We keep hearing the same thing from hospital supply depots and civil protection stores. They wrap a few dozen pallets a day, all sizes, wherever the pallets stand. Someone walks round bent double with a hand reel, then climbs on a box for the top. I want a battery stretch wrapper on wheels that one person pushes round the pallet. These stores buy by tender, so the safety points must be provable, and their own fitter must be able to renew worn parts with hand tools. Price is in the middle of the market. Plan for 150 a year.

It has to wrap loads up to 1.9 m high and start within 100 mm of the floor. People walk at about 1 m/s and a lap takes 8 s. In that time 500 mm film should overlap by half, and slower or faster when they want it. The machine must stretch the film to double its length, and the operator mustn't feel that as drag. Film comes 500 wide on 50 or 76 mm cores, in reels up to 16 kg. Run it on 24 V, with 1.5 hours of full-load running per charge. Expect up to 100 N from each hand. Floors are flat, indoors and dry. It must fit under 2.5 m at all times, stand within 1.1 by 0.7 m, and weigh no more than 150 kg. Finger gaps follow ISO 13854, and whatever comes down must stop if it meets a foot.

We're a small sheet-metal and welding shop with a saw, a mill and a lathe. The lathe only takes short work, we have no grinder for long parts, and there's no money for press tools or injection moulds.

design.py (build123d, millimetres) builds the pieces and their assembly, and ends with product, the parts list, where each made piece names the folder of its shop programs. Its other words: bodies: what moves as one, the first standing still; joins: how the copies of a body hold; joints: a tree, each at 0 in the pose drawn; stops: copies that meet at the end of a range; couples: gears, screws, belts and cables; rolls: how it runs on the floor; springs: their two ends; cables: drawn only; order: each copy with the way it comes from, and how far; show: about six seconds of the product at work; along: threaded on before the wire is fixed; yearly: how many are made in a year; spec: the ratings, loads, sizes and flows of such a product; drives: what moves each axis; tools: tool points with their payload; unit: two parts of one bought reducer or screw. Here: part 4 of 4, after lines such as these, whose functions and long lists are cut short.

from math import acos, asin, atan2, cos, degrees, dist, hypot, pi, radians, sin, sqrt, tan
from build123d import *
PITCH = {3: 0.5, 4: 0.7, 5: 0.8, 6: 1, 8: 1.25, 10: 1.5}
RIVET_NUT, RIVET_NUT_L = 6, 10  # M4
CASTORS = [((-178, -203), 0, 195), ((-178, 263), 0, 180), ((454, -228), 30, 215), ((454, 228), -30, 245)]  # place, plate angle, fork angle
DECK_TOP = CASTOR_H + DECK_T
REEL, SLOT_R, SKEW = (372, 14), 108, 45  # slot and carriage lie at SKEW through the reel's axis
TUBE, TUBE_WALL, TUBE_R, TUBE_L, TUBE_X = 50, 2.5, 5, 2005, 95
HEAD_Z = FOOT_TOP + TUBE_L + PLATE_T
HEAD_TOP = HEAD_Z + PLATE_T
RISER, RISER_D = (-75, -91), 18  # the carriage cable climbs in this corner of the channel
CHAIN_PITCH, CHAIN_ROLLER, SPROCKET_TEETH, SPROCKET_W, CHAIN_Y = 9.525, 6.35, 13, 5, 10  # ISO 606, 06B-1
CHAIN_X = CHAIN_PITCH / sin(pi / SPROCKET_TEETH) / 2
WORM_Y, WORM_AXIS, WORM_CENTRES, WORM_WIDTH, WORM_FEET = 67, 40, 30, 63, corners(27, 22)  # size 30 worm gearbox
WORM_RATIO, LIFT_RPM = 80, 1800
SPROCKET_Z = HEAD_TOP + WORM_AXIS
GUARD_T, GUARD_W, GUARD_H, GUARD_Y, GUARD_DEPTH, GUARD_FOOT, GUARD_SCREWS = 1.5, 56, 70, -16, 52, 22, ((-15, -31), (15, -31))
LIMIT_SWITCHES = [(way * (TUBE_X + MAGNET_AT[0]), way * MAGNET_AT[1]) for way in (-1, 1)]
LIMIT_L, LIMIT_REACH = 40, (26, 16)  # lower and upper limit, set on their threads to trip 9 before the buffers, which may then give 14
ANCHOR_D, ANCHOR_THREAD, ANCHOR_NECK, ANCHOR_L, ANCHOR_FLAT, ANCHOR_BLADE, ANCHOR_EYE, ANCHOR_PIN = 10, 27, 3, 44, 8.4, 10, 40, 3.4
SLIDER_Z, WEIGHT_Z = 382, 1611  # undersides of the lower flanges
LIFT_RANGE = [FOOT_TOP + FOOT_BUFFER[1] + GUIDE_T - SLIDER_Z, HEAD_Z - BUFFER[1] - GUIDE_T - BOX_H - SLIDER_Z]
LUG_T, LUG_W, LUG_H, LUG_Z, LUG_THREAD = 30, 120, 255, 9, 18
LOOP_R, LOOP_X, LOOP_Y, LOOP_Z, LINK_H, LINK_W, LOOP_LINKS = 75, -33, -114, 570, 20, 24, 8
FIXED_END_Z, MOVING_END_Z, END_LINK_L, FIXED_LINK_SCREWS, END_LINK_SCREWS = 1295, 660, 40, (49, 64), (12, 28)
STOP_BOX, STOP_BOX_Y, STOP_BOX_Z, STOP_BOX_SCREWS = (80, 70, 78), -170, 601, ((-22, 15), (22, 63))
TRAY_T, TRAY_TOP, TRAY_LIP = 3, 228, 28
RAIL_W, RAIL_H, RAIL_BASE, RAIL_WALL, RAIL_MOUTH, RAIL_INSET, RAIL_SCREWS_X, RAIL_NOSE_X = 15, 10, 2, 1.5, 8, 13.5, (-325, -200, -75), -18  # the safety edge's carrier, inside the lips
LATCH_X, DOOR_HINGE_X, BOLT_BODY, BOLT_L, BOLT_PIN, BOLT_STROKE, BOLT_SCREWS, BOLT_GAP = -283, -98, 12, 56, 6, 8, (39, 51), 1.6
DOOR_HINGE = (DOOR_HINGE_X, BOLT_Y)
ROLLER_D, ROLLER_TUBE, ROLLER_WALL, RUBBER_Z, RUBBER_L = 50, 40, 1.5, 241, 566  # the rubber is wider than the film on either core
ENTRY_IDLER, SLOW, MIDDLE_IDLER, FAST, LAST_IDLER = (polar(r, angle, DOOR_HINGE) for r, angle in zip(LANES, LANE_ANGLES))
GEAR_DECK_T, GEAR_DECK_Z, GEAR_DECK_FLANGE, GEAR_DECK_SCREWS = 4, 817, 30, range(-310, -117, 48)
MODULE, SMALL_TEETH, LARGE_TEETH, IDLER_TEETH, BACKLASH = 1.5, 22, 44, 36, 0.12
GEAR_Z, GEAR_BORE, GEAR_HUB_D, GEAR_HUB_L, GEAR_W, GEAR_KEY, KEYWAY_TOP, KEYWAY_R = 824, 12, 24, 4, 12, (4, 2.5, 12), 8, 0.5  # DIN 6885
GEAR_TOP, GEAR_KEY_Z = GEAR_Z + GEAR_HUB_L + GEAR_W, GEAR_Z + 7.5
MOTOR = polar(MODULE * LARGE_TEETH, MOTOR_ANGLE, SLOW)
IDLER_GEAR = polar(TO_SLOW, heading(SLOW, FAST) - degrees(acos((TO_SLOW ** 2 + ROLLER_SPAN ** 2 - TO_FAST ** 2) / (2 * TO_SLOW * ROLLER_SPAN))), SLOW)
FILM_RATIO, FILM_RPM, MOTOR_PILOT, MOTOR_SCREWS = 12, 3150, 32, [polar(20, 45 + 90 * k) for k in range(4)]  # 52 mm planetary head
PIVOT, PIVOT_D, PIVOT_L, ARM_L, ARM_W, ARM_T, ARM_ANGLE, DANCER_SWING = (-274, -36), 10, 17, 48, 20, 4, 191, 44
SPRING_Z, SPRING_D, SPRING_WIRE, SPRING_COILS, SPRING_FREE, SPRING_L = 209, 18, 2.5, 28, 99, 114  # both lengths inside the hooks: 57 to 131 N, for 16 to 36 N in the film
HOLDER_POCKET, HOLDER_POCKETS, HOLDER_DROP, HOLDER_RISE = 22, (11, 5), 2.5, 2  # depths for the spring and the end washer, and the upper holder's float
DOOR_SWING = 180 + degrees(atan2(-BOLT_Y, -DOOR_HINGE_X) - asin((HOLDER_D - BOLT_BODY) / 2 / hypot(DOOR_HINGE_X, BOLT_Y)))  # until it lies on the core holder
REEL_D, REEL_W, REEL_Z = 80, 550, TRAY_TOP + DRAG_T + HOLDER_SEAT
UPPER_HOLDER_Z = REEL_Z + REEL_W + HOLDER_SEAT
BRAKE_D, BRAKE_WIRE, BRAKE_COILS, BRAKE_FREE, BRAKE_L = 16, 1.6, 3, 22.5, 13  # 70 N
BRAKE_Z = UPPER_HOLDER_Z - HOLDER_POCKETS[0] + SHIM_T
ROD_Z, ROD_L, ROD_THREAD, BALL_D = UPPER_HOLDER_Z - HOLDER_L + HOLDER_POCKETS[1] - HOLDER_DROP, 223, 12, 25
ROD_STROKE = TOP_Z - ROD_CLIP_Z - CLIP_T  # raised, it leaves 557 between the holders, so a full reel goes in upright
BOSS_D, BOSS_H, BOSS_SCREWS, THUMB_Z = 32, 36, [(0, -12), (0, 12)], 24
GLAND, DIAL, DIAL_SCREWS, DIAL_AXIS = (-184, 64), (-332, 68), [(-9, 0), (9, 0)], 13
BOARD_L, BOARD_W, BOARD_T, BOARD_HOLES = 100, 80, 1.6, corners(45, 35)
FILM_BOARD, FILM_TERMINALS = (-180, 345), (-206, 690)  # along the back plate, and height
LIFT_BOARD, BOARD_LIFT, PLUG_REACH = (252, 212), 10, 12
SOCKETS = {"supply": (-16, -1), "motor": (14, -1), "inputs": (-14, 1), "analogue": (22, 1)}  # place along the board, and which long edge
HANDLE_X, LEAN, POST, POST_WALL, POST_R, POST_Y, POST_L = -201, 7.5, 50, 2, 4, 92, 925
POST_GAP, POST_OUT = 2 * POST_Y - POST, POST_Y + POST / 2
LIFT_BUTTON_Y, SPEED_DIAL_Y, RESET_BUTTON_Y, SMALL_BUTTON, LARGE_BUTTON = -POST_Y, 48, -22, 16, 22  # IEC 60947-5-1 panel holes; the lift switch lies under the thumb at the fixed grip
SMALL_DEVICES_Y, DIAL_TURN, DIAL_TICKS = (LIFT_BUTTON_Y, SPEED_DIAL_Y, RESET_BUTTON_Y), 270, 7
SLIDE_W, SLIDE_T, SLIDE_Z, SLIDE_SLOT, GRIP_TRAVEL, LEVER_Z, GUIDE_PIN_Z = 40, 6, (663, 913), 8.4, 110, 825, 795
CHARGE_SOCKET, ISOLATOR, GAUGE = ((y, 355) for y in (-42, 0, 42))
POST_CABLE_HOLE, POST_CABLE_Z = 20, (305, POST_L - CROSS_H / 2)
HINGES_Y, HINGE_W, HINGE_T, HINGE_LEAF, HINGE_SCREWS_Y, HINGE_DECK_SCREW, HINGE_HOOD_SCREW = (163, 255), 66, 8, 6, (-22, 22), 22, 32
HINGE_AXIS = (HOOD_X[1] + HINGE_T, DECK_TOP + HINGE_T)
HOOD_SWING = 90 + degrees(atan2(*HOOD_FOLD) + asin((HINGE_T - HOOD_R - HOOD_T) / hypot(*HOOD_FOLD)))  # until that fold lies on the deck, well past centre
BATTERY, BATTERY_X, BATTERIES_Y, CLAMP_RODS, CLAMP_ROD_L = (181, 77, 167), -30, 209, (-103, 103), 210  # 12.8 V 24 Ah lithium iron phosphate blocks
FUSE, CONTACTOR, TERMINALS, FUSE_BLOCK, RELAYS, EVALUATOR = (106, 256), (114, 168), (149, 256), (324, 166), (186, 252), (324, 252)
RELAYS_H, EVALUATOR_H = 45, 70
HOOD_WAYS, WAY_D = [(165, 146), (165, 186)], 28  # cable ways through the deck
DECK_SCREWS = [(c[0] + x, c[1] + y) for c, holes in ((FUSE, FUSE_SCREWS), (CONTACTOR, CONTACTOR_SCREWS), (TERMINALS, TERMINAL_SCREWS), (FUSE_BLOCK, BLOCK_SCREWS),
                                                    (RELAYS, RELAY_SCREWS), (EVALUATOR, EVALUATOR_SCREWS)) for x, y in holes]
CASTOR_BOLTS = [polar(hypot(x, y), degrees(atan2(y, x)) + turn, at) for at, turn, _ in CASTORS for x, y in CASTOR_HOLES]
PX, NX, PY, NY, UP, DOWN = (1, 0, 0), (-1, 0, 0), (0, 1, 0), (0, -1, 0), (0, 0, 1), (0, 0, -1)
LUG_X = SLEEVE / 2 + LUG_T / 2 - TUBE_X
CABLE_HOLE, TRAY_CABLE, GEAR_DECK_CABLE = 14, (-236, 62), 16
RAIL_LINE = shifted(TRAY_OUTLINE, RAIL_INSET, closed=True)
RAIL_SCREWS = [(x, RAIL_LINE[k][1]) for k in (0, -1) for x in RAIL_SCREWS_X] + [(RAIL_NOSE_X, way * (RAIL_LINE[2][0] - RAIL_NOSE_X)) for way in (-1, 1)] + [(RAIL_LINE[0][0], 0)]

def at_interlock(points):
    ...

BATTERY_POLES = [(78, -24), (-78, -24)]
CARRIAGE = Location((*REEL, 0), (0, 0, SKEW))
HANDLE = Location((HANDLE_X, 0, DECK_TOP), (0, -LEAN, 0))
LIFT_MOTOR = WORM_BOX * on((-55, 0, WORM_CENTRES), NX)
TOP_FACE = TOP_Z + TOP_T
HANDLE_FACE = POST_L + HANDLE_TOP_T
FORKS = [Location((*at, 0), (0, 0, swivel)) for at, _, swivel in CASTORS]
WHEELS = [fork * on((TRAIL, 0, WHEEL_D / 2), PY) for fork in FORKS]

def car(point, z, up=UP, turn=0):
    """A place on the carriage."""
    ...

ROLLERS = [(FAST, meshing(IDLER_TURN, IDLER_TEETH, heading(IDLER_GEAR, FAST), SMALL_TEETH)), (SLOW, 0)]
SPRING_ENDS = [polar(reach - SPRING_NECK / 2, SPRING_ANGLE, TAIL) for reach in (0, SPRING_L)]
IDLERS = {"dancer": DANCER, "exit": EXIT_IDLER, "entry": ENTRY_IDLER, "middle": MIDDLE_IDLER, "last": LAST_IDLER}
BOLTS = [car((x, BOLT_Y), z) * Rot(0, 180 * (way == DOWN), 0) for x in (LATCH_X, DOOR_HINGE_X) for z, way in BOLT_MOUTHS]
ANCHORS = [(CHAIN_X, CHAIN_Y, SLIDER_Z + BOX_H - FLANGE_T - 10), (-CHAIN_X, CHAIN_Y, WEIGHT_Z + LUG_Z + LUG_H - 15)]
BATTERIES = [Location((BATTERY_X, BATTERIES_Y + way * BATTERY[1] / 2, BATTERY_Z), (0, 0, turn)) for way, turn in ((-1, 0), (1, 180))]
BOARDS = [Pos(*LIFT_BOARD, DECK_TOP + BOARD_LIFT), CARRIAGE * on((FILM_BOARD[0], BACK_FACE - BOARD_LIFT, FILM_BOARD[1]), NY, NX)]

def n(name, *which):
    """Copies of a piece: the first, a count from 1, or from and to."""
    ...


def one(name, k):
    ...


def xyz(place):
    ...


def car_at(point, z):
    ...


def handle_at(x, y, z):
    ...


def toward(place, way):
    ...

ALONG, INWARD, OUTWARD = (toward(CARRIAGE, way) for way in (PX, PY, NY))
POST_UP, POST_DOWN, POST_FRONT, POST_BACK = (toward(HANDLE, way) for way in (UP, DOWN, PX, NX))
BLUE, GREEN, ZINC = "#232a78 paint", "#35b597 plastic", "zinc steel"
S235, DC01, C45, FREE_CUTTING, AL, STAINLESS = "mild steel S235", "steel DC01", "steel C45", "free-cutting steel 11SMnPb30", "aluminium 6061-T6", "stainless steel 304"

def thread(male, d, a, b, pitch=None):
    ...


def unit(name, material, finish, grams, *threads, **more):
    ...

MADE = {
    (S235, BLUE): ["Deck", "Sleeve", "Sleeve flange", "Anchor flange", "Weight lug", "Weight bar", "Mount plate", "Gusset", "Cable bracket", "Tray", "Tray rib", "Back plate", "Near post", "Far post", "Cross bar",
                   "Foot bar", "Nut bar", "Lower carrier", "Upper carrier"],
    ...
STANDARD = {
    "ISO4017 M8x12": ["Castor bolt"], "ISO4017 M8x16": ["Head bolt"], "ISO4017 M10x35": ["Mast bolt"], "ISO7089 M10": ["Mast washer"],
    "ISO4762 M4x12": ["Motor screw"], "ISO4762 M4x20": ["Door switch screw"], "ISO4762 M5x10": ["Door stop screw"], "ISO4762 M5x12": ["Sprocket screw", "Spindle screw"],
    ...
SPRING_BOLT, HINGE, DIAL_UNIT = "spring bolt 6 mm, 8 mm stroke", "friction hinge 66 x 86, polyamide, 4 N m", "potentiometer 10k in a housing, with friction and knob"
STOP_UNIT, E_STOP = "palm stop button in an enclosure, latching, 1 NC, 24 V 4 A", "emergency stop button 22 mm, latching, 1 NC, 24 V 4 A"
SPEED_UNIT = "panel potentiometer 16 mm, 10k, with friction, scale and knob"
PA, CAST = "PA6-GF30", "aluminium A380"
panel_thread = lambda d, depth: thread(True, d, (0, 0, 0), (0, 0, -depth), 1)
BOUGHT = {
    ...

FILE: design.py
    "Carriage terminals": unit("terminal strip, 6 ways at 5 mm, 2.5 mm2, 24 A", "PA6", "light grey plastic", 30),
    "Spring bolt": unit(SPRING_BOLT, "zinc", ZINC, 40),
    "Bolt pin": unit(SPRING_BOLT, C45, ZINC, 7),
    "Film reel": unit("stretch film reel on a 50 mm core, nearly spent", "LDPE", "#e2e4ea plastic", 1500, prop=True),
    "Ball knob": unit("ball knob DIN 319, 25 mm, M8", "bakelite", "black plastic", 10, thread(False, 8, (0, 0, 0), (0, 0, ROD_THREAD + 2))),
    "Thumb screw": unit("lobed knob screw M6 x 16", PA, "black plastic", 14, thread(True, 6, (0, 0, 0), (0, 0, 16))),
    "Gland": {"bought": "GLAND M16", "finish": "light grey plastic"},
    "Tension dial": unit(DIAL_UNIT, "zinc", ZINC, 60, *[thread(False, 4, (x, y, 0), (x, y, 8)) for x, y in DIAL_SCREWS]),
    "Tension knob": unit(DIAL_UNIT, PA, "black plastic", 12),
    "Isolator": unit("battery isolator switch 22 mm, 24 V 20 A", PA, "#d9352a plastic", 60, panel_thread(LARGE_BUTTON, 32)),
    "Charge gauge": unit("battery charge gauge 22 mm, for 8 lithium iron phosphate cells, with low-voltage cut-out contact", "PC", "black plastic", 20, panel_thread(LARGE_BUTTON, 24)),
    "Charging socket": unit("keyed charging socket 22 mm with cap, 2 poles, 30 V 10 A", PA, "black plastic", 20, panel_thread(LARGE_BUTTON, 24)),
    "Emergency stop collar": unit(E_STOP, PA, "#f0c419 plastic", 40, panel_thread(LARGE_BUTTON, 45)),
    "Emergency stop button": unit(E_STOP, PA, "#d9352a plastic", 12),
    "Lift switch": unit("rocker switch 16 mm, up - off - down, hold to run, 24 V 2 A", "PC", "black plastic", 15, panel_thread(SMALL_BUTTON, 22)),
    "Speed dial": unit(SPEED_UNIT, "PC", "white plastic", 18, panel_thread(SMALL_BUTTON, 22)),
    "Speed knob": unit(SPEED_UNIT, "PC", "white plastic", 7),
    "Reset button": unit("push button 16 mm, 1 NO, 24 V 2 A", "PC", "white plastic", 12, panel_thread(SMALL_BUTTON, 22)),
    "Large panel nut": unit("panel nut M22 x 1", "PA6", "black plastic", 1, thread(False, LARGE_BUTTON, (0, 0, 0), (0, 0, 4), 1)),
    "Small panel nut": unit("panel nut M16 x 1", "PA6", "black plastic", 1, thread(False, SMALL_BUTTON, (0, 0, 0), (0, 0, 3), 1)),
    "Grip": unit("ribbed handle grip for 25 tube, 125 long", "rubber NR", "black rubber", 45),
    "Rivet nut": unit("flush rivet nut M4", "cold-heading steel C10C", ZINC, 1, thread(False, 4, (0, 0, 0), (0, 0, RIVET_NUT_L))),
    "Clamp lever": unit("adjustable clamp lever M8 x 20", PA, "black plastic", 70, thread(True, 8, (0, 0, 0), (0, 0, -20))),
    "Deck leaf": unit(HINGE, PA, "black plastic", 35),
    "Hood leaf": unit(HINGE, PA, "black plastic", 35),
    "Hood pull": unit("recessed pull 100 x 40, snap-in", "PA6", "black plastic", 15),
    "Battery": unit("lithium iron phosphate battery 12.8 V 24 Ah, 181 x 77 x 167, 20 A, with cell and frost protection, for two in series", "ABS", "dark grey plastic", 3000),
    "Battery lining": unit("self-adhesive sponge tape 12 x 5", "foam", "black rubber", 6),
    "Main fuse": unit("fuse holder with blade fuse 20 A 32 V", PA, "black plastic", 40),
    "Fuse block": unit("fuse block, 4 separate ways, with mini blade fuses 10, 10, 5 and 2 A, 32 V", PA, "black plastic", 55),
    "Contactor": unit("DC contactor 24 V 40 A, with holding contact and coil diode", PA, "grey plastic", 250),
    "Terminal strip": unit("terminal strip, 16 ways in two rows at 6 mm, four wires each, 2.5 mm2, 24 A", "PA6", "light grey plastic", 80),
    "Travel relays": unit("end-limit relay module for a DC motor, two changeover relays 24 V 16 A, with bypass and braking diodes", PA, "black plastic", 80),
    "Edge evaluator": unit("safety relay for 8k2 edges, two channels, ISO 13849-1 category 3, 24 V 2 W, 2 A, 15 ms", "PA6", "#f0c419 plastic", 130),
}
pieces = {name: {"folder": name.lower().replace(" ", "_"), "material": material, "finish": finish} for (material, finish), names in MADE.items() for name in names}
pieces |= {name: {"bought": size} for size, names in STANDARD.items() for name in names} | BOUGHT
for name in ("Channel", "Fixed link", "Saddle", "Door", "Hood leaf", "Deck leaf", "Top plate", "Idler top", "Guide", "Guard", "Gearbox", "Clip", "Handle top"):
    pieces[f"{name} screw"]["finish"] = ZINC
pieces["Upper guide plate"]["folder"] = "guide_plate"
pieces["Film clip"]["flexible"] = True
pieces["Chain anchor"]["threads"] = [thread(True, 8, (0, 0, 0), (0, 0, ANCHOR_THREAD))]
pieces["Weight lug"]["threads"] = [thread(False, 8, (-CHAIN_X - LUG_X, CHAIN_Y, LUG_H), (-CHAIN_X - LUG_X, CHAIN_Y, LUG_H - LUG_THREAD))]


def roller(k):
    return [f"{name}-{k}" for name in ("Roller tube", "Roller sleeve", "Lower journal", "Drive journal", "Gear key", "Gear washer", "Gear screw", "Roller bearing inner")] + one("Roller bearing inner", k + 2)


def idler(k):
    return [IDLER_TUBES[k - 1]] + n("Idler cap", 2 * k - 1, 2 * k) + n("Idler bearing outer", 2 * k - 1, 2 * k)


def firsts(*names):
    return [f"{name}-1" for name in names]


FORK_COPIES = n("Braked castor fork", 2) + n("Castor fork", 2)
CASTOR_NAMES = ["near rear", "far rear", "near front", "far front"]
IDLER_TUBES = firsts("Dancer tube", "Exit tube") + n("Entry tube", 3)
bodies = {
    "frame": firsts("Deck"),
    **{f"{name} fork": [fork] for name, fork in zip(CASTOR_NAMES, FORK_COPIES)},
    **{f"{name} wheel": one("Castor wheel", k) + one("Castor tyre", k) for k, name in enumerate(CASTOR_NAMES, 1)},
    "hood": firsts("Hood", "Hood pull") + n("Hood side", 2) + n("Hood leaf", 2) + n("Hood nut", 4) + n("Hood leaf screw", 4),
    "far grip": firsts("Grip slide") + ["Grip tube-2", "Grip-2"],
    "clamp lever": firsts("Clamp lever"),
    "sprocket": firsts("Worm wheel", "Lift shaft", "Sprocket", "Sprocket washer", "Sprocket screw") + n("Lift key", 2),
    "lift rotor": firsts("Lift armature"),
    "counterweight": ["Sleeve-2", "Weight lug-1", "Chain anchor-2", "Connecting link-2", "Anchor nut-3", "Limit magnet-2"]
    + n("Guide plate", 3, 4) + n("Upper guide plate", 3, 4) + n("Sleeve flange", 2, 3) + n("Weight bar", 2) + n("Guide sleeve", 9, 16) + n("Guide screw", 9, 16),
    "cable loop": firsts("Cable chain bend"),
    "carriage": firsts("Sleeve", "Sleeve flange", "Anchor flange", "Chain anchor", "Mount plate", "Cable bracket", "Moving end link", "Stop box", "Carriage stop button", "Tray", "Back plate", "Gear deck",
                       "Top plate", "Film gearhead", "Film motor", "Idler top screw", "Idler foot screw", "Dancer sensor", "Dancer spring", "Door washer", "Door switch", "Reel spindle",
                       "Spindle screw", "Drag disc", "Rod boss", "Gland", "Tension dial", "Board cover", "Limit magnet", "Door stop spacer", "Door stop screw", "Connecting link", "Gear guard",
                       "Gear deck grommet", "Tray grommet", "Motor shield", "Nip guard", "Tray rib", "Edge rail", "Safety edge", "Gear stud", "Post screw", "Carriage terminals")
    + n("Rail screw", len(RAIL_SCREWS)) + n("Guide plate", 2) + n("Upper guide plate", 2) + n("Standoff screw", 4) + n("Dancer bush", 2) + n("Nip guard screw", 3) + n("Terminal screw", 2) + n("End washer", 3) + n("End screw", 3)
    + n("Shield screw", 3) + n("Guide sleeve", 8) + n("Guide screw", 8) + n("Anchor nut", 2) + n("Gusset", 4) + n("Moving link screw", 2) + n("Stop box screw", 2) + n("Mount screw", 4) + n("Gear deck screw", 5)
    + n("Standoff", 4) + n("Top plate screw", 4) + n("Bearing housing", 4) + n("Housing screw", 12) + n("Roller bearing outer", 4) + ["Roller bearing inner-5"] + n("Motor screw", 4) + n("Idler stub", 3, 4)
    + n("Idler bearing inner", 3, 4) + n("Sensor screw", 2) + ["Spring post-2"] + n("Door switch screw", 2) + n("Boss screw", 2)
    + n("Dial screw", 2) + ["Drive board-2"] + n("Board spacer", 5, 8) + n("Board screw", 5, 8) + n("Cover screw", 2),
    "fast roller": roller(1) + firsts("Small gear"),
    "idler gear": ["Idler gear-1", "Roller bearing outer-5"],
    "slow roller": roller(2) + firsts("Large gear"),
    "pinion": ["Film motor shaft-1", "Large gear-2", "Gear washer-3", "Gear screw-3"],
    "film rotor": firsts("Film armature"),
    "dancer": firsts("Dancer magnet", "Spring post", "Tail screw", "Dancer arm", "Upper dancer arm", "Tie bar") + n("Dancer shaft", 2) + n("Idler stub", 2) + n("Idler bearing inner", 2) + n("Idler screw", 2),
    **{f"{name} idler": idler(k) for k, name in enumerate(IDLERS, 1)},
    "door": firsts("Door", "Door rib", "Lower carrier", "Upper carrier", "Door tongue") + n("Door nut", 8) + n("Door screw", 8) + n("Spring bolt", 4) + n("Bolt pin", 3, 4) + n("Tongue screw", 2)
    + n("Idler stub", 5, 10) + n("Idler bearing inner", 5, 10) + n("Idler screw", 3, 8),
    "lower latch": ["Bolt pin-1"],
    "upper latch": ["Bolt pin-2"],
    "reel": firsts("Core holder", "Film reel"),
    "holder rod": firsts("Holder rod", "Ball knob", "Holder clip", "Spring shim", "Brake spring") + ["End washer-4", "End screw-4"],
    "upper holder": ["Core holder-2", "Thrust shim-1"],
    "thumb screw": firsts("Thumb screw"),
    "tension knob": firsts("Tension knob"),
    "speed knob": firsts("Speed knob"),
}


def joined(how, first, others):
    return [[first, other, how] for other in others]


def paired(how, these, those):
    return [[a, b, how] for a, b in zip(these, those)]


# Welds are MIG fillets, but the nut bar is plug-welded, the door's rib spot-welded and the dancer TIG-welded; the corners of tray and hood are welded shut, and they and the seams on the dancer's arms are dressed flush.
# Both journals of a roller are pressed in at once, in line, and the rubber is vulcanised over their flanges. The dancer's pivots and the door's carriers are held in line in a jig. Cut edges are deburred, and the gears are greased.
# Every screw and stud that goes into metal, and the slide's guide pin, has medium thread lock, which is not drawn
joins = (
    joined("weld", "Deck-1", firsts("Near post", "Far post", "Battery tray")) + [join for bar in firsts("Cross bar", "Foot bar", "Panel") for join in joined("weld", bar, firsts("Near post", "Far post"))]
    + paired("weld", n("Grip tube", 2), firsts("Near post", "Grip slide")) + joined("weld", "Mast foot-1", firsts("Mast tube", "Rear tube", "Channel tab")) + paired("weld", firsts("Mast tube", "Rear tube"), n("Tube cap", 2))
    + joined("weld", "Head plate-1", ["Channel tab-2"]) + joined("weld", "Sleeve-1", firsts("Sleeve flange", "Anchor flange", "Cable bracket") + n("Gusset", 4)) + joined("weld", "Mount plate-1", n("Gusset", 4))
    + joined("weld", "Sleeve-2", n("Sleeve flange", 2, 3) + n("Weight lug")) + joined("weld", "Sleeve flange-2", n("Weight bar", 2)) + joined("weld", "Tray-1", firsts("Back plate", "Tray rib"))
    + paired("press", n("Roller tube", 2) * 2, n("Lower journal", 2) + n("Drive journal", 2)) + joined("weld", "Hood-1", n("Hood side", 2)) + joined("snap", "Hood-1", n("Hood pull"))
    + paired("weld", firsts("Dancer arm", "Upper dancer arm") * 2, n("Dancer shaft", 2) + n("Tie bar") * 2) + joined("weld", "Door-1", firsts("Lower carrier", "Upper carrier"))
    + paired("overmould", n("Roller sleeve", 2) * 3, n("Roller tube", 2) + n("Lower journal", 2) + n("Drive journal", 2)) + joined("glue", "Dancer shaft-1", n("Dancer magnet")) + joined("glue", "Tray-1", n("Drag disc")) + joined("snap", "Edge rail-1", n("Safety edge"))
    + joined("glue", "Battery tray-1", n("Battery lining"))
    + paired("press", n("Lower journal", 2) + n("Drive journal", 2), n("Roller bearing inner", 4)) + joined("press", "Idler gear-1", ["Roller bearing outer-5"])
    + paired("press", n("Idler cap", 10), n("Idler bearing outer", 10))
    + paired("press", [copy for copy in IDLER_TUBES for _ in "ab"], n("Idler cap", 10)) + paired("press", firsts("Tray", "Top plate"), n("Dancer bush", 2))
    + joined("press", "Door-1", n("Door nut", 8)) + joined("press", "Panel-1", n("Panel nut", 4)) + joined("press", "Hood-1", n("Hood nut", 4))
    + paired("weld", firsts("Far post", "Door"), firsts("Nut bar", "Door rib")) + paired("magnet", ["Anchor flange-1", "Sleeve flange-3"], n("Limit magnet", 2))
    + joined("crimp", "Cross bar-1", n("Rivet nut", 2)) + joined("crimp", "Near post-1", n("Rivet nut", 3, 4))  # they are upset behind the wall
    + paired("press", n("Grip tube", 2), n("Grip", 2)) + joined("rests", "Film reel-1", n("Core holder")) + joined("weld", "Gear deck-1", n("Gear guard"))
    # A grommet is squeezed into its hole and a second lip springs out behind it
    + joined("press", "Deck-1", n("Deck grommet", 4)) + joined("press", "Far post-1", n("Post grommet", 2)) + joined("press", "Near post-1", ["Post grommet-3"])
    + paired("press", firsts("Gear deck", "Tray", "Head plate", "Mast foot"), firsts("Gear deck grommet", "Tray grommet", "Head grommet", "Riser grommet"))
    + paired("linked", n("Connecting link", 2), n("Chain anchor", 2))  # a pin through the eye, closed by a plate and a spring clip
)


def joint(name, kind, parent, at, axis=UP, moves=None, **more):
    return {"name": name, "type": kind, "on": parent, "moves": moves or name, "at": list(at), "axis": list(axis), **more}


LIFT_SPEED = LIFT_RPM / WORM_RATIO / 60 * SPROCKET_TEETH * CHAIN_PITCH
OPEN_LATCHES = {"lower latch": BOLT_STROKE, "upper latch": BOLT_STROKE}
joints = [
    joint("lift", "slide", "frame", (TUBE_X, 0, SLIDER_Z), moves="carriage", range=LIFT_RANGE),
    joint("counterweight", "slide", "frame", (-TUBE_X, 0, WEIGHT_Z), range=[-z for z in LIFT_RANGE[::-1]]),
    joint("sprocket", "hinge", "frame", (0, WORM_Y, SPROCKET_Z), PY),
    joint("lift rotor", "hinge", "frame", xyz(LIFT_MOTOR), PX),
    joint("cable loop", "cord", "frame", (LOOP_X - LOOP_R, LOOP_Y, FIXED_END_Z), DOWN, range=[-z / 2 for z in LIFT_RANGE[::-1]]),
    joint("film feed", "hinge", "carriage", car_at(FAST, GEAR_DECK_Z), moves="fast roller"),
    joint("idler gear", "hinge", "carriage", car_at(IDLER_GEAR, GEAR_TOP - GEAR_W / 2)),
    joint("slow roller", "hinge", "carriage", car_at(SLOW, GEAR_DECK_Z)),
    joint("pinion", "hinge", "carriage", car_at(MOTOR, GEAR_DECK_Z)),
    joint("film rotor", "hinge", "carriage", car_at(MOTOR, GEAR_DECK_Z - 60)),
    joint("dancer", "hinge", "carriage", car_at(PIVOT, TRAY_TOP), DOWN, range=[0, DANCER_SWING]),
    joint("door", "hinge", "carriage", car_at(DOOR_HINGE, TRAY_TOP), range=[0, DOOR_SWING], after=OPEN_LATCHES, holds_by=["Bolt pin-1", "Tray-1"]),
    *[joint(f"{name} idler", "hinge", parent, car_at(at, REEL_Z)) for (name, at), parent in zip(IDLERS.items(), ("dancer", "carriage", "door", "door", "door"))],
    # Each latch is held out by the spring inside its bought bolt
    joint("lower latch", "slide", "door", xyz(BOLTS[0]), UP, range=[0, BOLT_STROKE], holds_by=["Bolt pin-1", "Spring bolt-1"]),
    joint("upper latch", "slide", "door", xyz(BOLTS[1]), DOWN, range=[0, BOLT_STROKE], holds_by=["Bolt pin-2", "Spring bolt-2"]),
    joint("reel", "hinge", "carriage", (*REEL, REEL_Z)),
    # Thumb screw and clamp lever are listed only as far as they let go; turned on, they come out. The loose rod can also turn, and over a narrower reel it sinks by up to 124
    joint("thumb screw", "screw", "carriage", (*REEL, TOP_FACE + THUMB_Z), ALONG, pitch=PITCH[6], range=[0, 360]),
    joint("holder rod", "slide", "carriage", (*REEL, TOP_FACE), range=[0, ROD_STROKE], after={"thumb screw": 360}, holds_by=["Thumb screw-1", "Holder rod-1"]),

    joint("upper holder", "turn-slide", "holder rod", (*REEL, UPPER_HOLDER_Z), range=[-HOLDER_DROP, HOLDER_RISE], after={"thumb screw": 360, "holder rod": ROD_STROKE}),
    joint("tension knob", "hinge", "carriage", car_at(DIAL, TOP_FACE + DIAL_AXIS), INWARD, range=[-DIAL_TURN / 2, DIAL_TURN / 2], holds_by=["Tension knob-1", "Tension dial-1"]),
    joint("speed knob", "hinge", "frame", handle_at(0, SPEED_DIAL_Y, HANDLE_FACE), POST_UP, range=[-DIAL_TURN / 2, DIAL_TURN / 2], holds_by=["Speed knob-1", "Speed dial-1"]),
    joint("clamp lever", "screw", "frame", handle_at(0, POST_OUT, LEVER_Z), PY, pitch=PITCH[8], range=[0, 90]),
    joint("far grip", "slide", "frame", handle_at(0, POST_OUT, LEVER_Z), POST_UP, range=[0, GRIP_TRAVEL], after={"clamp lever": 90}, holds_by=["Clamp lever-1", "Grip slide-1"]),
    # The hood's two friction hinges hold it from 15 degrees on
    joint("hood", "hinge", "frame", (HINGE_AXIS[0], HINGES_Y[0], HINGE_AXIS[1]), PY, range=[0, HOOD_SWING], holds_by=["Hood leaf-1", "Deck leaf-1"]),
    *[joint(f"{name} swivel", "hinge", "frame", xyz(fork * Pos(0, 0, 116)), moves=f"{name} fork") for name, fork in zip(CASTOR_NAMES, FORKS)],
    *[joint(f"{name} wheel", "hinge", f"{name} fork", xyz(wheel), toward(wheel, DOWN)) for name, wheel in zip(CASTOR_NAMES, WHEELS)],
]


def put(copies, way=UP, travel=40):
    return {"put": copies, "from": list(way), "travel": travel}


def each(copies, way=UP, travel=40):
    return [put([copy], way, travel) for copy in copies]


def group(name, *steps):
    return {"group": name, "steps": [{"put": steps[0]}, *steps[1:]]}


def roller_steps(k):
    return [group(f"roller {k} core", one("Roller tube", k), put(one("Lower journal", k), DOWN), put(one("Drive journal", k))),
            group(f"roller {k}", [f"@roller {k} core"], put(one("Roller sleeve", k), UP, 620), put(one("Roller bearing inner", k) + one("Roller bearing outer", k), DOWN),
                  put(one("Roller bearing inner", k + 2) + one("Roller bearing outer", k + 2), UP, 50), put(one("Gear key", k), toward(car(ROLLERS[k - 1][0], 0, UP, ROLLERS[k - 1][1]), PX), 10))]


def idler_steps(k):
    ends = [step for j, way in ((2 * k - 1, DOWN), (2 * k, UP)) for step in
            (put(one("Idler cap", j), way), put(one("Idler bearing inner", j) + one("Idler bearing outer", j), way), put(one("Idler stub", j), way))]
    return group(f"idler {k}", [IDLER_TUBES[k - 1]], *ends)


def guide_steps(k):
    return [put(one("Limit magnet", k))] + [put(copies, way) for plate, first, way in (("Guide plate", 8 * k - 7, DOWN), ("Upper guide plate", 8 * k - 3, UP))
                                            for copies in (n(plate, 2 * k - 1, 2 * k), n("Guide sleeve", first, first + 3), n("Guide screw", first, first + 3))]


WEDGES = (toward(CARRIAGE, NX), ALONG)
order = [
    # Weldments
    group("panel", n("Panel"), {"put": n("Panel nut", 4), "path": [toward(HANDLE, (10, 0, 0)), [0, 130, 0]]}),
    group("chassis", n("Deck"), *each(firsts("Near post", "Far post"), POST_UP), put(n("Nut bar"), POST_UP, 160), put(n("Cross bar"), POST_UP), put(["@panel", "Foot bar-1"], POST_BACK, 60), put(n("Grip tube"), NY), put(n("Battery tray"))),
    group("grip slide", n("Grip slide"), put(["Grip tube-2"], PY)),
    group("mast", n("Mast foot"), put(firsts("Mast tube", "Rear tube", "Channel tab")), put(n("Tube cap", 2))),
    group("head", n("Head plate"), put(["Channel tab-2"], DOWN)),
    group("weight shell", ["Sleeve flange-2"], put(n("Weight bar", 2)), put(["Sleeve-2"], UP, 320), put(["Sleeve flange-3"]), put(n("Weight lug"), PX)),
    group("slider shell", n("Sleeve"), put(n("Sleeve flange"), DOWN), put(n("Anchor flange")), put(n("Gusset", 4), OUTWARD), put(n("Mount plate"), OUTWARD), put(n("Cable bracket"), NX)),
    group("carriage frame", n("Tray"), put(n("Tray rib"), DOWN), put(n("Back plate"))),
    group("gear box", n("Gear deck"), put(n("Gear guard"))),
    group("dancer frame", n("Tie bar"), put(n("Dancer arm"), DOWN), put(n("Upper dancer arm")), put(n("Dancer shaft"), DOWN), put(["Dancer shaft-2"])),
    group("door frame", n("Door"), put(n("Door nut", 8), INWARD), put(n("Door rib"), INWARD), put(n("Lower carrier"), DOWN), put(n("Upper carrier"))),
    group("hood shell", n("Hood"), put(n("Hood side"), NY), put(["Hood side-2"], PY)),
    # Bench work
    *roller_steps(1), *roller_steps(2), *[idler_steps(k) for k in range(1, len(IDLERS) + 1)],
    group("dancer", ["@dancer frame"], put(n("Dancer magnet"), DOWN), put(["@idler 1"], WEDGES[0], 60), put(n("Idler screw"), DOWN), put(["Idler screw-2"])),
    group("idler gear", n("Idler gear"), put(one("Roller bearing inner", 5) + one("Roller bearing outer", 5), DOWN)),
    group("gear deck", ["@gear box"], put(n("Gear deck grommet") + n("Bearing housing", 3, 4) + n("Gear stud")), put(n("Housing screw", 7, 12) + n("End washer"), DOWN), put(n("End screw"), DOWN),
          put(firsts("Film gearhead", "Film motor", "Film armature", "Film motor shaft"), DOWN), put(n("Motor screw", 4)), put(n("Standoff", 4)), put(n("Standoff screw", 4), DOWN)),
    group("top", n("Top plate"), put(["Dancer bush-2"], DOWN), put(n("Rod boss")), put(n("Boss screw", 2), DOWN), put(n("Gland")), put(firsts("Tension dial", "Tension knob")), put(n("Dial screw", 2), DOWN),
          put(n("Holder rod"), UP, 130), put(n("Holder clip"), WEDGES[0]), *each(firsts("Spring shim", "Brake spring", "Thrust shim") + ["Core holder-2", "End washer-4", "End screw-4"], DOWN),
          put(n("Ball knob")), put(n("Thumb screw"), ALONG)),
    group("door", ["@door frame"], put(["@idler 3", "@idler 4", "@idler 5"], INWARD, 60), put([f"Idler screw-{k}" for k in (3, 5, 7)], DOWN), put([f"Idler screw-{k}" for k in (4, 6, 8)]),
          put(n("Door tongue"), DOWN), put(n("Tongue screw", 2), DOWN)),
    group("counterweight", ["@weight shell"], *guide_steps(2), put(["Anchor nut-3"]), put(["Chain anchor-2"])),
    group("carriage", ["@slider shell"], put(n("Anchor nut")), put(n("Chain anchor")), put(["Anchor nut-2"], DOWN), *guide_steps(1),
          put(n("Moving end link"), PX), put(n("Moving link screw", 2), NX), put(firsts("Stop box", "Carriage stop button"), NX), put(n("Stop box screw", 2), PX),
          put(["@carriage frame"], OUTWARD), put(n("Mount screw", 4), OUTWARD), put(n("Board spacer", 5, 8), OUTWARD), put(["Drive board-2"], OUTWARD), put(n("Board screw", 5, 8), OUTWARD),
          put(firsts("Board cover", "Nip guard", "Carriage terminals"), OUTWARD, 60), put(n("Cover screw", 2) + n("Nip guard screw", 3) + n("Terminal screw", 2), OUTWARD),
          put(n("Bearing housing", 2) + ["Spring post-2"], DOWN), put(firsts("Dancer bush", "Door switch", "Reel spindle", "Door washer", "Tray grommet", "Door stop spacer", "Drag disc")),
          put(n("Spindle screw"), DOWN), put(n("Housing screw", 6) + n("Door switch screw", 2) + firsts("Post screw", "Door stop screw")), *each(["Core holder-1", "End washer-3", "End screw-3"]),
          put(["@roller 1", "@roller 2"], UP, 640), put(["@gear deck"], UP, 240), put(n("Gear deck screw", 5), INWARD),
          *each(["Large gear-1", "Large gear-2", "@idler gear", "Small gear-1"]), put(n("Gear washer", 3) + ["End washer-2"]), put(n("Gear screw", 3) + ["End screw-2"]),
          {"put": ["@dancer"], "path": [[0, 0, PIVOT_L], toward(CARRIAGE, (-100, -100, 0))]}, put(n("Spring post"), DOWN), put(n("Tail screw")), put(["@idler 2"], UP, 660), put(n("Idler foot screw"), DOWN),
          put(n("Dancer sensor"), DOWN), put(n("Sensor screw", 2), DOWN), put(n("Dancer spring"), DOWN),
          *[put(copies, DOWN) for copies in (n("Edge rail"), n("Rail screw", len(RAIL_SCREWS)), n("Safety edge"))], put(n("Motor shield"), ALONG, 20), put(n("Shield screw", 3), ALONG, 20),
          put(n("Film reel")),  # the user sets it in later, from the side, with the holder rod raised
          put(["@top"], UP, 90), put(n("Top plate screw", 4) + n("Idler top screw")),
          {**put(["@door"], OUTWARD, 120), "turn": {"at": car_at(DOOR_HINGE, TRAY_TOP), "axis": list(UP), "angle": 100}},
          *[{"put": one("Spring bolt", k) + one("Bolt pin", k), "path": [[0, 0, 10 if k % 2 else -10], toward(CARRIAGE, (0, -50, 0))]} for k in (1, 2, 3, 4)], put(n("Door screw", 8), OUTWARD)),
    group("handle top", n("Handle top"), put(firsts("Emergency stop collar", "Emergency stop button", "Lift switch", "Speed dial", "Speed knob", "Reset button"), POST_UP, 60),
          put(n("Large panel nut") + n("Small panel nut", 3), POST_DOWN, 60)),
    group("panel cover", n("Panel cover"), put(firsts("Isolator", "Charge gauge", "Charging socket"), POST_BACK), put(n("Large panel nut", 2, 4), POST_FRONT)),
    group("hood", ["@hood shell"], put(n("Hood nut", 4) + n("Hood pull"), NX), put(n("Hood leaf", 2) + n("Deck leaf", 2), PX), put(n("Hood leaf screw", 4), PX)),
    # The machine
    {"put": ["@chassis"]},
    put(n("Castor plate", 4) + FORK_COPIES + n("Castor wheel", 4) + n("Castor tyre", 4), DOWN),
    *[{"put": one("Castor bolt", k + 1), "path": [[0, 0, -13], [1.4 * (a - b) for a, b in zip(bolt, CASTORS[k // 4][0])] + [0], [0, 0, -60]]} for k, bolt in enumerate(CASTOR_BOLTS)],
    put(["@mast"]), put(firsts("Near stiffener", "Far stiffener"), DOWN), put(n("Mast washer", 5)), put(n("Mast bolt", 5)), put(firsts("Foot buffer", "Riser grommet")), put(n("Cable channel")), put(n("Channel screw", 2), NY),
    # Until the chain is linked, the carriage stands on its buffer and the counterweight on a bolt through the rear tube's highest hole
    put(["@carriage"], UP, 2000), put(["@counterweight"], UP, 600), put(["@head"]), put(n("Head bolt", 4)), put(n("Head grommet")), put(n("Buffer", 2), DOWN, 20),
    put(n("Channel screw", 3, 4), NY), put(n("Fixed end link"), PX), put(n("Fixed link screw", 2) + n("Cable saddle"), NX, 20), put(n("Saddle screw"), PX, 20),
    {"put": n("Cable chain bend"), "in_place": "threaded"},  # the whole chain is threaded on its cables and snapped to its end links
    put(firsts("Worm gearbox", "Worm wheel", "Lift motor", "Lift motor flange", "Lift motor end shield", "Lift armature", "Lift motor plug")), put(n("Gearbox screw", 4), DOWN),
    group("lift shaft", n("Lift shaft"), put(n("Lift key", 2), PX, 10)),
    put(["@lift shaft"], PY, 100), put(n("Sprocket"), NY), put(n("Sprocket washer"), NY), put(n("Sprocket screw"), NY),
    {"put": n("Connecting link", 2), "in_place": "opened"},  # with the lift chain, which is laid over the sprocket here
    put(n("Chain guard"), UP, 80), put(n("Guard screw", 2)),
    put(n("Limit switch", 2), UP, 50), put(n("Limit switch nut", 2)),
    put(n("Rivet nut", 2), POST_UP), put(n("Rivet nut", 3, 4), NY), {"put": n("Post grommet"), "path": [[0, -20, 0], toward(HANDLE, (-60, 0, 0))]},
    *[{"put": one("Post grommet", k), "path": [[0, y, 0], toward(HANDLE, (0, 0, 60))]} for k, y in ((2, 10), (3, -10))],
    put(n("Deck grommet", 3, 4) + n("Cable trough"), DOWN), put(n("Trough screw", 2), DOWN), put(n("Slide guide pin"), PY), put(["@grip slide"], PY), put(n("Clamp lever"), PY), put(n("Grip"), NY, 130), put(["Grip-2"], PY, 130),
    put(["@handle top"], POST_UP, 60), put(n("Handle top screw", 2), POST_UP), put(["@panel cover"], POST_BACK), put(n("Panel screw", 4), POST_BACK),
    put(n("Film clip"), NY), put(n("Clip screw", 2), NY),
    put(n("Deck grommet", 2) + n("Board spacer", 4) + firsts("Main fuse", "Fuse block", "Contactor", "Terminal strip", "Travel relays", "Edge evaluator")), put(n("Drive board") + n("Unit screw", len(DECK_SCREWS)) + n("Clamp rod", 2)),
    put(n("Board screw", 4)), put(n("Rod nut", 2), UP, 200), put(n("Rod nut", 3, 4), DOWN), put(n("Battery lining")), *each(n("Battery", 2), UP, 200), put(n("Battery clamp")),
    put(n("Clamp washer", 2)), put(n("Clamp nut", 2)), put(["@hood"], UP, 220), put(n("Deck leaf screw", 4)),
]


def run(body, points, r):
    """Points and headings along a line whose corners are rounded with r."""
    points = [Vector(*p) for p in points]
    ways = [(b - a).normalized() for a, b in zip(points, points[1:])]
    marks = [(points[0], ways[0])]
    for k in range(1, len(ways)):
        room = [(points[k] - points[k + side]).length * (0.95 if k + side in (0, len(ways)) else 0.48) for side in (-1, 1)]
        back = min(r * tan(radians(ways[k - 1].get_angle(ways[k])) / 2), *room)
        marks += [(points[k] - ways[k - 1] * back, ways[k - 1]), (points[k] + ways[k] * back, ways[k])]
    return [[body, [round(v, 1) for v in p], [round(v, 3) for v in way]] for p, way in marks + [(points[-1], ways[-1])]]


def cable(d, body, *points, finish="black rubber"):
    return {"d": d, "finish": finish, "through": run(body, points, 3 * d)}


def socket(board, name, shift=0, out=0):
    x, side = SOCKETS[name]
    return xyz(BOARDS[board] * Pos(x + shift, side * (BOARD_W / 2 - 2 + out), BOARD_T + 4))


def plugged(board, name, d, shift=0):
    """Into a socket: straight for the length of its plug, and before that room for a bend of three diameters."""
    return [socket(board, name, shift, 2 + PLUG_REACH + 3 * d), socket(board, name, shift)]


def pole(k, end, up=0):
    return xyz(BATTERIES[k] * Pos(*BATTERY_POLES[end], BATTERY[2] + 2 + up))


def below_deck(way, offset, lane):
    """From under the hood, down a cable way, and rearward under the deck."""
    x, y = HOOD_WAYS[way][0] + offset[0], HOOD_WAYS[way][1] + offset[1]
    return [(x, y, UNDER_DECK), (x - 70, lane, UNDER_DECK)]


def over_way(way, offset, z):
    return (HOOD_WAYS[way][0] + offset[0], HOOD_WAYS[way][1] + offset[1], z)


def on_unit(at, height, dx, dy, z):
    """From a terminal on top of a unit under the hood, up to z."""
    return [(at[0] + dx, at[1] + dy, level) for level in (DECK_TOP + height, z)]


def from_strip(dx, dy, way, offset, z):
    return [*on_unit(TERMINALS, 20, dx, dy, z), over_way(way, offset, z)]


def up_post(dx, dy, lane):
    foot = handle_at(dx, POST_Y + dy, (UNDER_DECK - DECK_TOP) / cos(radians(LEAN)))
    return [(-130, lane, UNDER_DECK), foot]


def up_mast(dx, dy, lane, z):
    return [(-150, lane, UNDER_DECK), (-150, dy, UNDER_DECK), (dx - TUBE_X, dy, UNDER_DECK), (dx - TUBE_X, dy, z)]


def through_cable_chain(d, dy, before, after, finish):
    y, x0, x1 = LOOP_Y + dy, LOOP_X - LOOP_R, LOOP_X + LOOP_R
    loop = [["cable loop", [x0, y, LOOP_Z], list(DOWN)], ["cable loop", [LOOP_X, y, LOOP_Z - LOOP_R], list(PX)], ["cable loop", [x1, y, LOOP_Z], list(UP)]]
    return {"d": d, "finish": finish, "through": run("frame", [*before, (x0, y, before[-1][2]), (x0, y, FIXED_END_Z)], 3 * d) + loop + run("carriage", [(x1, y, MOVING_END_Z), *after], 3 * d)}


UNDER_DECK, LOOP_TOP = 100, 1370
STRIP_ENDS = (FILM_TERMINALS[1] - 14, FILM_TERMINALS[1] + 14)
# Supply: 24 V from the two batteries in series, 12.5 A at the rated loads (film 8 A, lift 4.5 A), in 2.5 mm2 through the 20 A main fuse, the isolator and the contactor to the fuse block;
#         from there through 10 A each, in 1.5 mm2, to the two drive boards. Minus runs beside plus, and not through the frame. Each board makes its own 5 V, 50 mA.
#         A separate lithium charger, 29.2 V 4 A, which stands by the wall, is plugged into the socket on the handle's panel; that feeds the batteries, ahead of the isolator, through the block's 5 A fuse.
#         No mains comes on board, and the hood stays shut. On the boards the supply's plug has a pitch of 7.62 and the motor's of 5.08, so neither fits the other's socket.
# Stop:   from the isolator through the block's 2 A fuse, the emergency stop, the carriage's stop button, the door's interlock and the gauge's low-voltage contact (in series) and the reset button
#         (NO, bridged by the holding contact) to the contactor's coil; each of the four cuts both boards until the reset button is pressed.
# Lift:   board 1 under the hood drives the lift motor (lead up the rear tube) while the lift switch is held, at the 15 to 45 mm/s that the speed dial sets (both leads down the far post).
#         At 30 mm/s and 8 s a lap, a 500 film overlaps by half. No brake: the worm holds.
# Limits: the motor's lead passes the two travel relays. The upper limit switch holds the up relay in; the lower one holds the down relay in, through the evaluator's two contacts (leads up the rear tube).
#         A relay that drops cuts its direction and brakes the motor through a diode, whatever the board does; its bypass diode leaves the other direction free. Board 1 reads both coils, and stops too.
#         Switches and coils take 55 mA from that board's fused 24 V.
# Edge:   the evaluator, fed from the 2 A fuse, watches the safety edge's 8k2 resistor on two channels, and opens on a touch, a short or a broken core.
#         The carriage stops 5 after a touch (3 to switch, 1.2 for the relays, 0.8 braking), and 12.4 after it with no braking; the tray's lips follow at 15.
# Strip:  ways 1 and 2 minus (bridged), 3 main fuse, 4 isolator, 5 charging line, 6 film supply, 7 the 2 A fuse, 8 after the emergency stop, 9 after the carriage's stop, 10 after the interlock,
#         11 after the gauge, 12 the contactor's coil, 13 and 14 safety edge; 15 and 16 are spare.
# Film:   board 2 in the carriage drives the film motor; its inputs are the dancer sensor and the tension dial.
#         The white cable through the cable chain has two cores of 1.5 mm2 for that board and two thin pairs for interlock and safety edge; it ends on the carriage's terminals.
cables = [
    # The 06B-1 lift chain, from the slider over the sprocket to the counterweight
    {"d": 8, "finish": "blackened steel", "through": [["carriage", [CHAIN_X, CHAIN_Y, ANCHORS[0][2] + ANCHOR_EYE + CHAIN_PITCH], list(UP)], ["frame", [CHAIN_X, CHAIN_Y, SPROCKET_Z], list(UP)],
                                                      ["sprocket", [0, CHAIN_Y, SPROCKET_Z + CHAIN_X], list(NX)], ["frame", [-CHAIN_X, CHAIN_Y, SPROCKET_Z], list(DOWN)],
                                                      ["counterweight", [-CHAIN_X, CHAIN_Y, ANCHORS[1][2] + ANCHOR_EYE + CHAIN_PITCH], list(DOWN)]]},
    # The two straight runs of the cable chain
    {"d": LINK_H, "finish": "black plastic", "through": [["frame", [LOOP_X - LOOP_R, LOOP_Y, FIXED_END_Z], list(DOWN)], ["cable loop", [LOOP_X - LOOP_R, LOOP_Y, LOOP_Z], list(DOWN)]]},
    {"d": LINK_H, "finish": "black plastic", "through": [["cable loop", [LOOP_X + LOOP_R, LOOP_Y, LOOP_Z], list(UP)], ["carriage", [LOOP_X + LOOP_R, LOOP_Y, MOVING_END_Z], list(UP)]]},
    # Batteries, fuses and contactor
    cable(5, "frame", pole(0, 1), pole(0, 1, 18), pole(1, 0, 18), pole(1, 0)),
    cable(5, "frame", pole(1, 1), (FUSE[0], pole(1, 1)[1], pole(1, 1)[2]), (FUSE[0], pole(1, 1)[1], DECK_TOP + 28), finish="red plastic"),
    cable(5, "frame", pole(0, 0), (100, 145, 306), (144, 240, 260), (144, 240, DECK_TOP + 20)),
    cable(5, "frame", (FUSE[0], 244, DECK_TOP + 28), (FUSE[0], 244, 185), (143, 272, 185), (143, 272, DECK_TOP + 20), finish="red plastic"),
    cable(8, "frame", (143, 250, DECK_TOP + 20), (143, 250, 228), (122, 180, 228), (122, 180, DECK_TOP + 62)),
    cable(4, "frame", (143, 261, DECK_TOP + 20), (143, 261, 240), (104, 180, 240), (104, 180, DECK_TOP + 62)),
    cable(7, "frame", *on_unit(CONTACTOR, 62, 0, -14, 222), (150, 127, 222), (236, 127, 222), *on_unit(FUSE_BLOCK, 32, 0, -19, 222)[::-1]),
    cable(7, "frame", *on_unit(FUSE_BLOCK, 32, 0, 0, 200), (236, 182, 200), (236, 137, 200), *plugged(0, "supply", 7)),
    cable(9, "frame", *on_unit(FUSE_BLOCK, 32, 0, 18, 262), *on_unit(TERMINALS, 20, 17, 3, 262)[::-1]),
    # Isolator, gauge, charging socket and the buttons on the handle
    cable(9, "frame", *from_strip(7, 8, 0, (-5, -4), 250), *below_deck(0, (-5, -4), 144), *up_post(-6, 0, 144), handle_at(-2, POST_Y, POST_CABLE_Z[0]), handle_at(-2, ISOLATOR[0], POST_CABLE_Z[0]),
          handle_at(-4, ISOLATOR[0], ISOLATOR[1] - 11)),
    cable(4, "frame", handle_at(-2, ISOLATOR[0] + 11, ISOLATOR[1]), handle_at(-2, GAUGE[0] - 11, GAUGE[1])),
    cable(5, "frame", handle_at(-2, ISOLATOR[0] - 11, ISOLATOR[1]), handle_at(-2, CHARGE_SOCKET[0] + 11, CHARGE_SOCKET[1])),
    cable(5, "frame", *from_strip(7, -1, 0, (5, -5), 238), *below_deck(0, (5, -5), 134), *up_post(5, 5, 134), handle_at(5, POST_Y + 5, POST_L - 45)),
    cable(3, "frame", handle_at(5, POST_Y - 8, POST_L - 16), handle_at(5, POST_Y - 30, POST_L - 16), handle_at(17, SPEED_DIAL_Y, POST_L - 17), handle_at(17, 0, POST_L - 17), handle_at(5, RESET_BUTTON_Y + 6, POST_L - 17)),
    cable(4, "frame", *plugged(0, "inputs", 4, -10)[::-1], (228, 276, 200), over_way(0, (3, 6), 200), *below_deck(0, (3, 6), 126), *up_post(5, -6, 126), handle_at(9, POST_Y - 14, 400), handle_at(-4.5, POST_Y - 17, POST_L - 80),
          *[handle_at(x, y, POST_L - 16) for x, y in ((-4.5, POST_Y - 17), (-4.5, 62), (-17, SPEED_DIAL_Y), (-17, -40), (0, -62), (0, LIFT_BUTTON_Y + SMALL_BUTTON / 2))]),
    cable(4, "frame", *plugged(0, "analogue", 4)[::-1], (274, 276, 230), over_way(0, (-3, 7), 230), *below_deck(0, (-3, 7), 151), *up_post(-1, 8, 151), handle_at(0, POST_Y + 14, 400), handle_at(0, POST_Y - 17, POST_L - 80),
          handle_at(0, POST_Y - 17, POST_L - 16), handle_at(0, SPEED_DIAL_Y + SMALL_BUTTON / 2, POST_L - 16)),
    # Evaluator, travel relays, lift motor and limit switches
    cable(5, "frame", *on_unit(TERMINALS, 20, 15, 20, 246), *on_unit(EVALUATOR, EVALUATOR_H, 0, 24, 246)[::-1], finish="grey plastic"),
    cable(4, "frame", *on_unit(EVALUATOR, EVALUATOR_H, 0, 12, 238), *on_unit(RELAYS, RELAYS_H, 6, 12, 238)[::-1], finish="grey plastic"),
    cable(4, "frame", *plugged(0, "inputs", 4, 5)[::-1], (243, 276, 210), *on_unit(RELAYS, RELAYS_H, 6, 24, 210)[::-1], finish="grey plastic"),
    cable(7, "frame", *plugged(0, "motor", 7)[::-1], (266, 137, 212), *on_unit(RELAYS, RELAYS_H, 6, -4, 212)[::-1]),
    cable(7, "frame", *on_unit(RELAYS, RELAYS_H, 6, -22, 210), over_way(1, (5, -4), 210), *below_deck(1, (5, -4), 116), *up_mast(-2, 0, 116, HEAD_TOP + 26),
          (-125, WORM_Y, HEAD_TOP + 14), (-151, WORM_Y, HEAD_TOP + 12.5)),
    *[cable(3.5, "frame", *on_unit(RELAYS, RELAYS_H, shift - 9, -14, 200), over_way(1, (shift, 8), 200), *below_deck(1, (shift, 8), lane), *up_mast(3.3, dy, lane, HEAD_TOP + 26),
            *around_guard, (x, y, HEAD_TOP + 26), (x, y, HEAD_Z - reach + LIMIT_L), finish="grey plastic")
      for (x, y), reach, shift, lane, dy, around_guard in zip(LIMIT_SWITCHES, LIMIT_REACH, (0, 4), (108, 103), (2.2, -2.2), ([], [(x, GUARD_Y - 5, HEAD_TOP + 26) for x in (-34, 32)]))],
    # Carriage supply and the carriage's stop button
    through_cable_chain(8, -2, [*from_strip(7, -10, 1, (-6, -3), 215), *below_deck(1, (-6, -3), 94), (-135, 94, UNDER_DECK - 10), (-135, -40, UNDER_DECK - 10), (RISER[0] + 2, RISER[1] + 2, UNDER_DECK - 10),
                                (RISER[0] + 2, RISER[1] + 2, LOOP_TOP)],
                        [(LOOP_X + LOOP_R, LOOP_Y - 2, 730), (122, -84, 790), (122, -84, 922), car_at(GLAND, 922), car_at(GLAND, 770), car_at((-196, 74), 735), car_at((-196, 74), STRIP_ENDS[1])], "white plastic"),
    through_cable_chain(4, 5, [*from_strip(0, -17, 1, (-6, 5), 200), *below_deck(1, (-6, 5), 86), (-124, 86, UNDER_DECK - 10), (-124, -40, UNDER_DECK - 10), (RISER[0] - 3, RISER[1] - 3, UNDER_DECK - 10),
                               (RISER[0] - 3, RISER[1] - 3, LOOP_TOP - 15)],
                        [(LOOP_X + LOOP_R, LOOP_Y + 5, 716), (5, LOOP_Y, 716), (5, LOOP_Y, 666), (5, STOP_BOX_Y + STOP_BOX[1] / 2, 666)], "white plastic"),
    # Inside the carriage
    cable(6, "carriage", car_at(MOTOR, GEAR_DECK_Z - 185), car_at(MOTOR, 570), car_at((-194, 58), 480), *plugged(1, "motor", 6)),
    cable(7, "carriage", car_at((-206, 76), STRIP_ENDS[0]), car_at((-206, 76), 560), car_at((-164, 69), 490), *plugged(1, "supply", 7)),
    cable(4, "carriage", car_at(DIAL, TOP_FACE), car_at(DIAL, 760), car_at((-334, 82), 720), car_at((-334, 82), 236), car_at((-206, 82), 236), *plugged(1, "analogue", 4, 4)),
    cable(4, "carriage", car_at((PIVOT[0] - 11, PIVOT[1]), 212), car_at((-304, PIVOT[1]), 212), car_at((-304, TRAY_CABLE[1] - 2), 212), *[car_at((TRAY_CABLE[0], TRAY_CABLE[1] - 2), z) for z in (212, 250)],
          car_at((-198, 66), 256), *plugged(1, "analogue", 4, -4)),
    cable(3.5, "carriage", car_at((-276, RAIL_LINE[-1][1] - RAIL_W / 2), 206), car_at((-266, 65), 206), *[car_at((TRAY_CABLE[0], TRAY_CABLE[1] + 2.5), z) for z in (206, 255)], car_at((-246, 77), 285), car_at((-246, 77), 395),
          car_at((-230, 82), 415), car_at((-230, 82), 600), car_at((-218, 78), 640), car_at((-218, 78), STRIP_ENDS[0]), finish="grey plastic"),
    cable(4, "carriage", *[car_at(at, 237) for at in at_interlock([(15, 20), (15, 33)])], car_at((-111, 77), 262), car_at((-111, 77), 540), car_at((-194, 80), 590), car_at((-194, 80), STRIP_ENDS[0])),
]

product = {
    "name": "Walk-around pallet stretch wrapper, 24 V",
    "yearly": 150,
    "pieces": pieces,
    "bodies": bodies,
    "joins": joins,
    "joints": joints,
    "stops": [{"joint": "dancer", "at": at, "between": ["Spring post-1", "Tray-1"]} for at in (0, DANCER_SWING)]
    + [{"joint": "lift", "at": at, "between": pair} for at, pair in zip(LIFT_RANGE, (["Guide plate-1", "Foot buffer-1"], ["Upper guide plate-2", "Buffer-2"]))]
    + [{"joint": "door", "at": 0, "between": ["Lower carrier-1", "Door stop screw-1"]}, {"joint": "door", "at": DOOR_SWING, "between": ["Door-1", "Core holder-2"]},
       {"joint": "hood", "at": 0, "between": ["Hood-1", "Deck-1"]}, {"joint": "hood", "at": HOOD_SWING, "between": ["Hood-1", "Deck-1"]},
       {"joint": "far grip", "at": 0, "between": ["Grip slide-1", "Clamp lever-1"]}, {"joint": "far grip", "at": GRIP_TRAVEL, "between": ["Grip slide-1", "Slide guide pin-1"]},
       {"joint": "holder rod", "at": ROD_STROKE, "between": ["Holder clip-1", "Top plate-1"]},
       {"joint": "upper holder.slide", "at": -HOLDER_DROP, "between": ["Core holder-2", "End washer-4"]}, {"joint": "upper holder.slide", "at": HOLDER_RISE, "between": ["Thrust shim-1", "Holder rod-1"]}],
    "couples": [
        {"follows": "sprocket", "drive": "lift", "ratio": -360 / (SPROCKET_TEETH * CHAIN_PITCH), "cable": True},
        {"follows": "counterweight", "drive": "lift", "ratio": -1, "cable": True},
        {"follows": "cable loop", "drive": "lift", "ratio": -0.5, "cable": True},
        {"follows": "lift rotor", "drive": "sprocket", "ratio": WORM_RATIO, "between": ["Lift armature-1", "Worm wheel-1"], "unit": True},
        {"follows": "idler gear", "drive": "film feed", "ratio": -SMALL_TEETH / IDLER_TEETH, "between": ["Idler gear-1", "Small gear-1"]},
        {"follows": "slow roller", "drive": "idler gear", "ratio": -IDLER_TEETH / LARGE_TEETH, "between": ["Large gear-1", "Idler gear-1"]},
        {"follows": "pinion", "drive": "slow roller", "ratio": -1, "between": ["Large gear-2", "Large gear-1"]},
        {"follows": "film rotor", "drive": "pinion", "ratio": FILM_RATIO, "between": ["Film armature-1", "Film motor shaft-1"], "unit": True},
    ],
    "springs": [{"copy": "Dancer spring-1", "from": ["dancer", car_at(SPRING_ENDS[0], SPRING_Z)], "to": ["carriage", car_at(SPRING_ENDS[1], SPRING_Z)]},
                {"copy": "Brake spring-1", "from": ["upper holder", [*REEL, BRAKE_Z]], "to": ["holder rod", [*REEL, BRAKE_Z + BRAKE_L]]}],
    # Lift: 12 N m at the worm wheel on the sprocket's 19.9 mm. Film: 0.45 N m x 12 / 2 at 75 %, and 1.37 m/s. The peaks are those at the boards' current limits, 7 and 12 A.
    # Stretching with 110 N takes 1.2 N m at the fast roller, since the film drags the slow one, which gives its share back through the gears.
    "drives": [{"joint": "lift", "by": ["Lift motor-1", "Lift armature-1"], "rated": 600, "peak": 900, "speed": round(LIFT_SPEED)},
               {"joint": "film feed", "by": ["Film motor-1", "Film armature-1"], "rated": 2, "peak": 3, "speed": round(6 * FILM_RPM / FILM_RATIO * LARGE_TEETH / SMALL_TEETH)}],
    "tools": [{"on": "Core holder-1", "at": [*REEL, REEL_Z], "payload_kg": 16}],
    "rolls": {"along": [1, 0, 0], "wheels": [[f"{name} wheel", f"Castor tyre-{k}"] for k, name in enumerate(CASTOR_NAMES, 1)]},
    "cables": cables,
    "order": order,
    "show": [
        {"move": {**{f"{name} swivel": 180 - swivel for name, (_, _, swivel) in zip(CASTOR_NAMES, CASTORS)}, "lift": -170}, "seconds": 1},
        *[{"move": {"lift": lift, "roll": roll, "dancer": dancer, "film feed": -feed, **dict.fromkeys(("reel", "upper holder.turn"), -feed * ROLLER_D / 2 / REEL_D), "entry idler": feed, "middle idler": 1.5 * feed,
                    "last idler": 2 * feed, "dancer idler": -2 * feed, "exit idler": 2 * feed},
           "seconds": 2.5} for lift, roll, dancer, feed in ((1400, 400, 28, 1440), (0, 800, 8, 2880))],
    ],
    "spec": {"grams": 124000, "size": [985, 610, 2270], "volts": 24, "watts": 230, "run_hours": 1.5,
             "loads": [{"on": "Core holder-1", "newtons": 160}, {"on": "Grip-1", "newtons": 100, "way": [1, 0, 0]}, {"on": "Grip-2", "newtons": 100, "way": [1, 0, 0]}]},
}
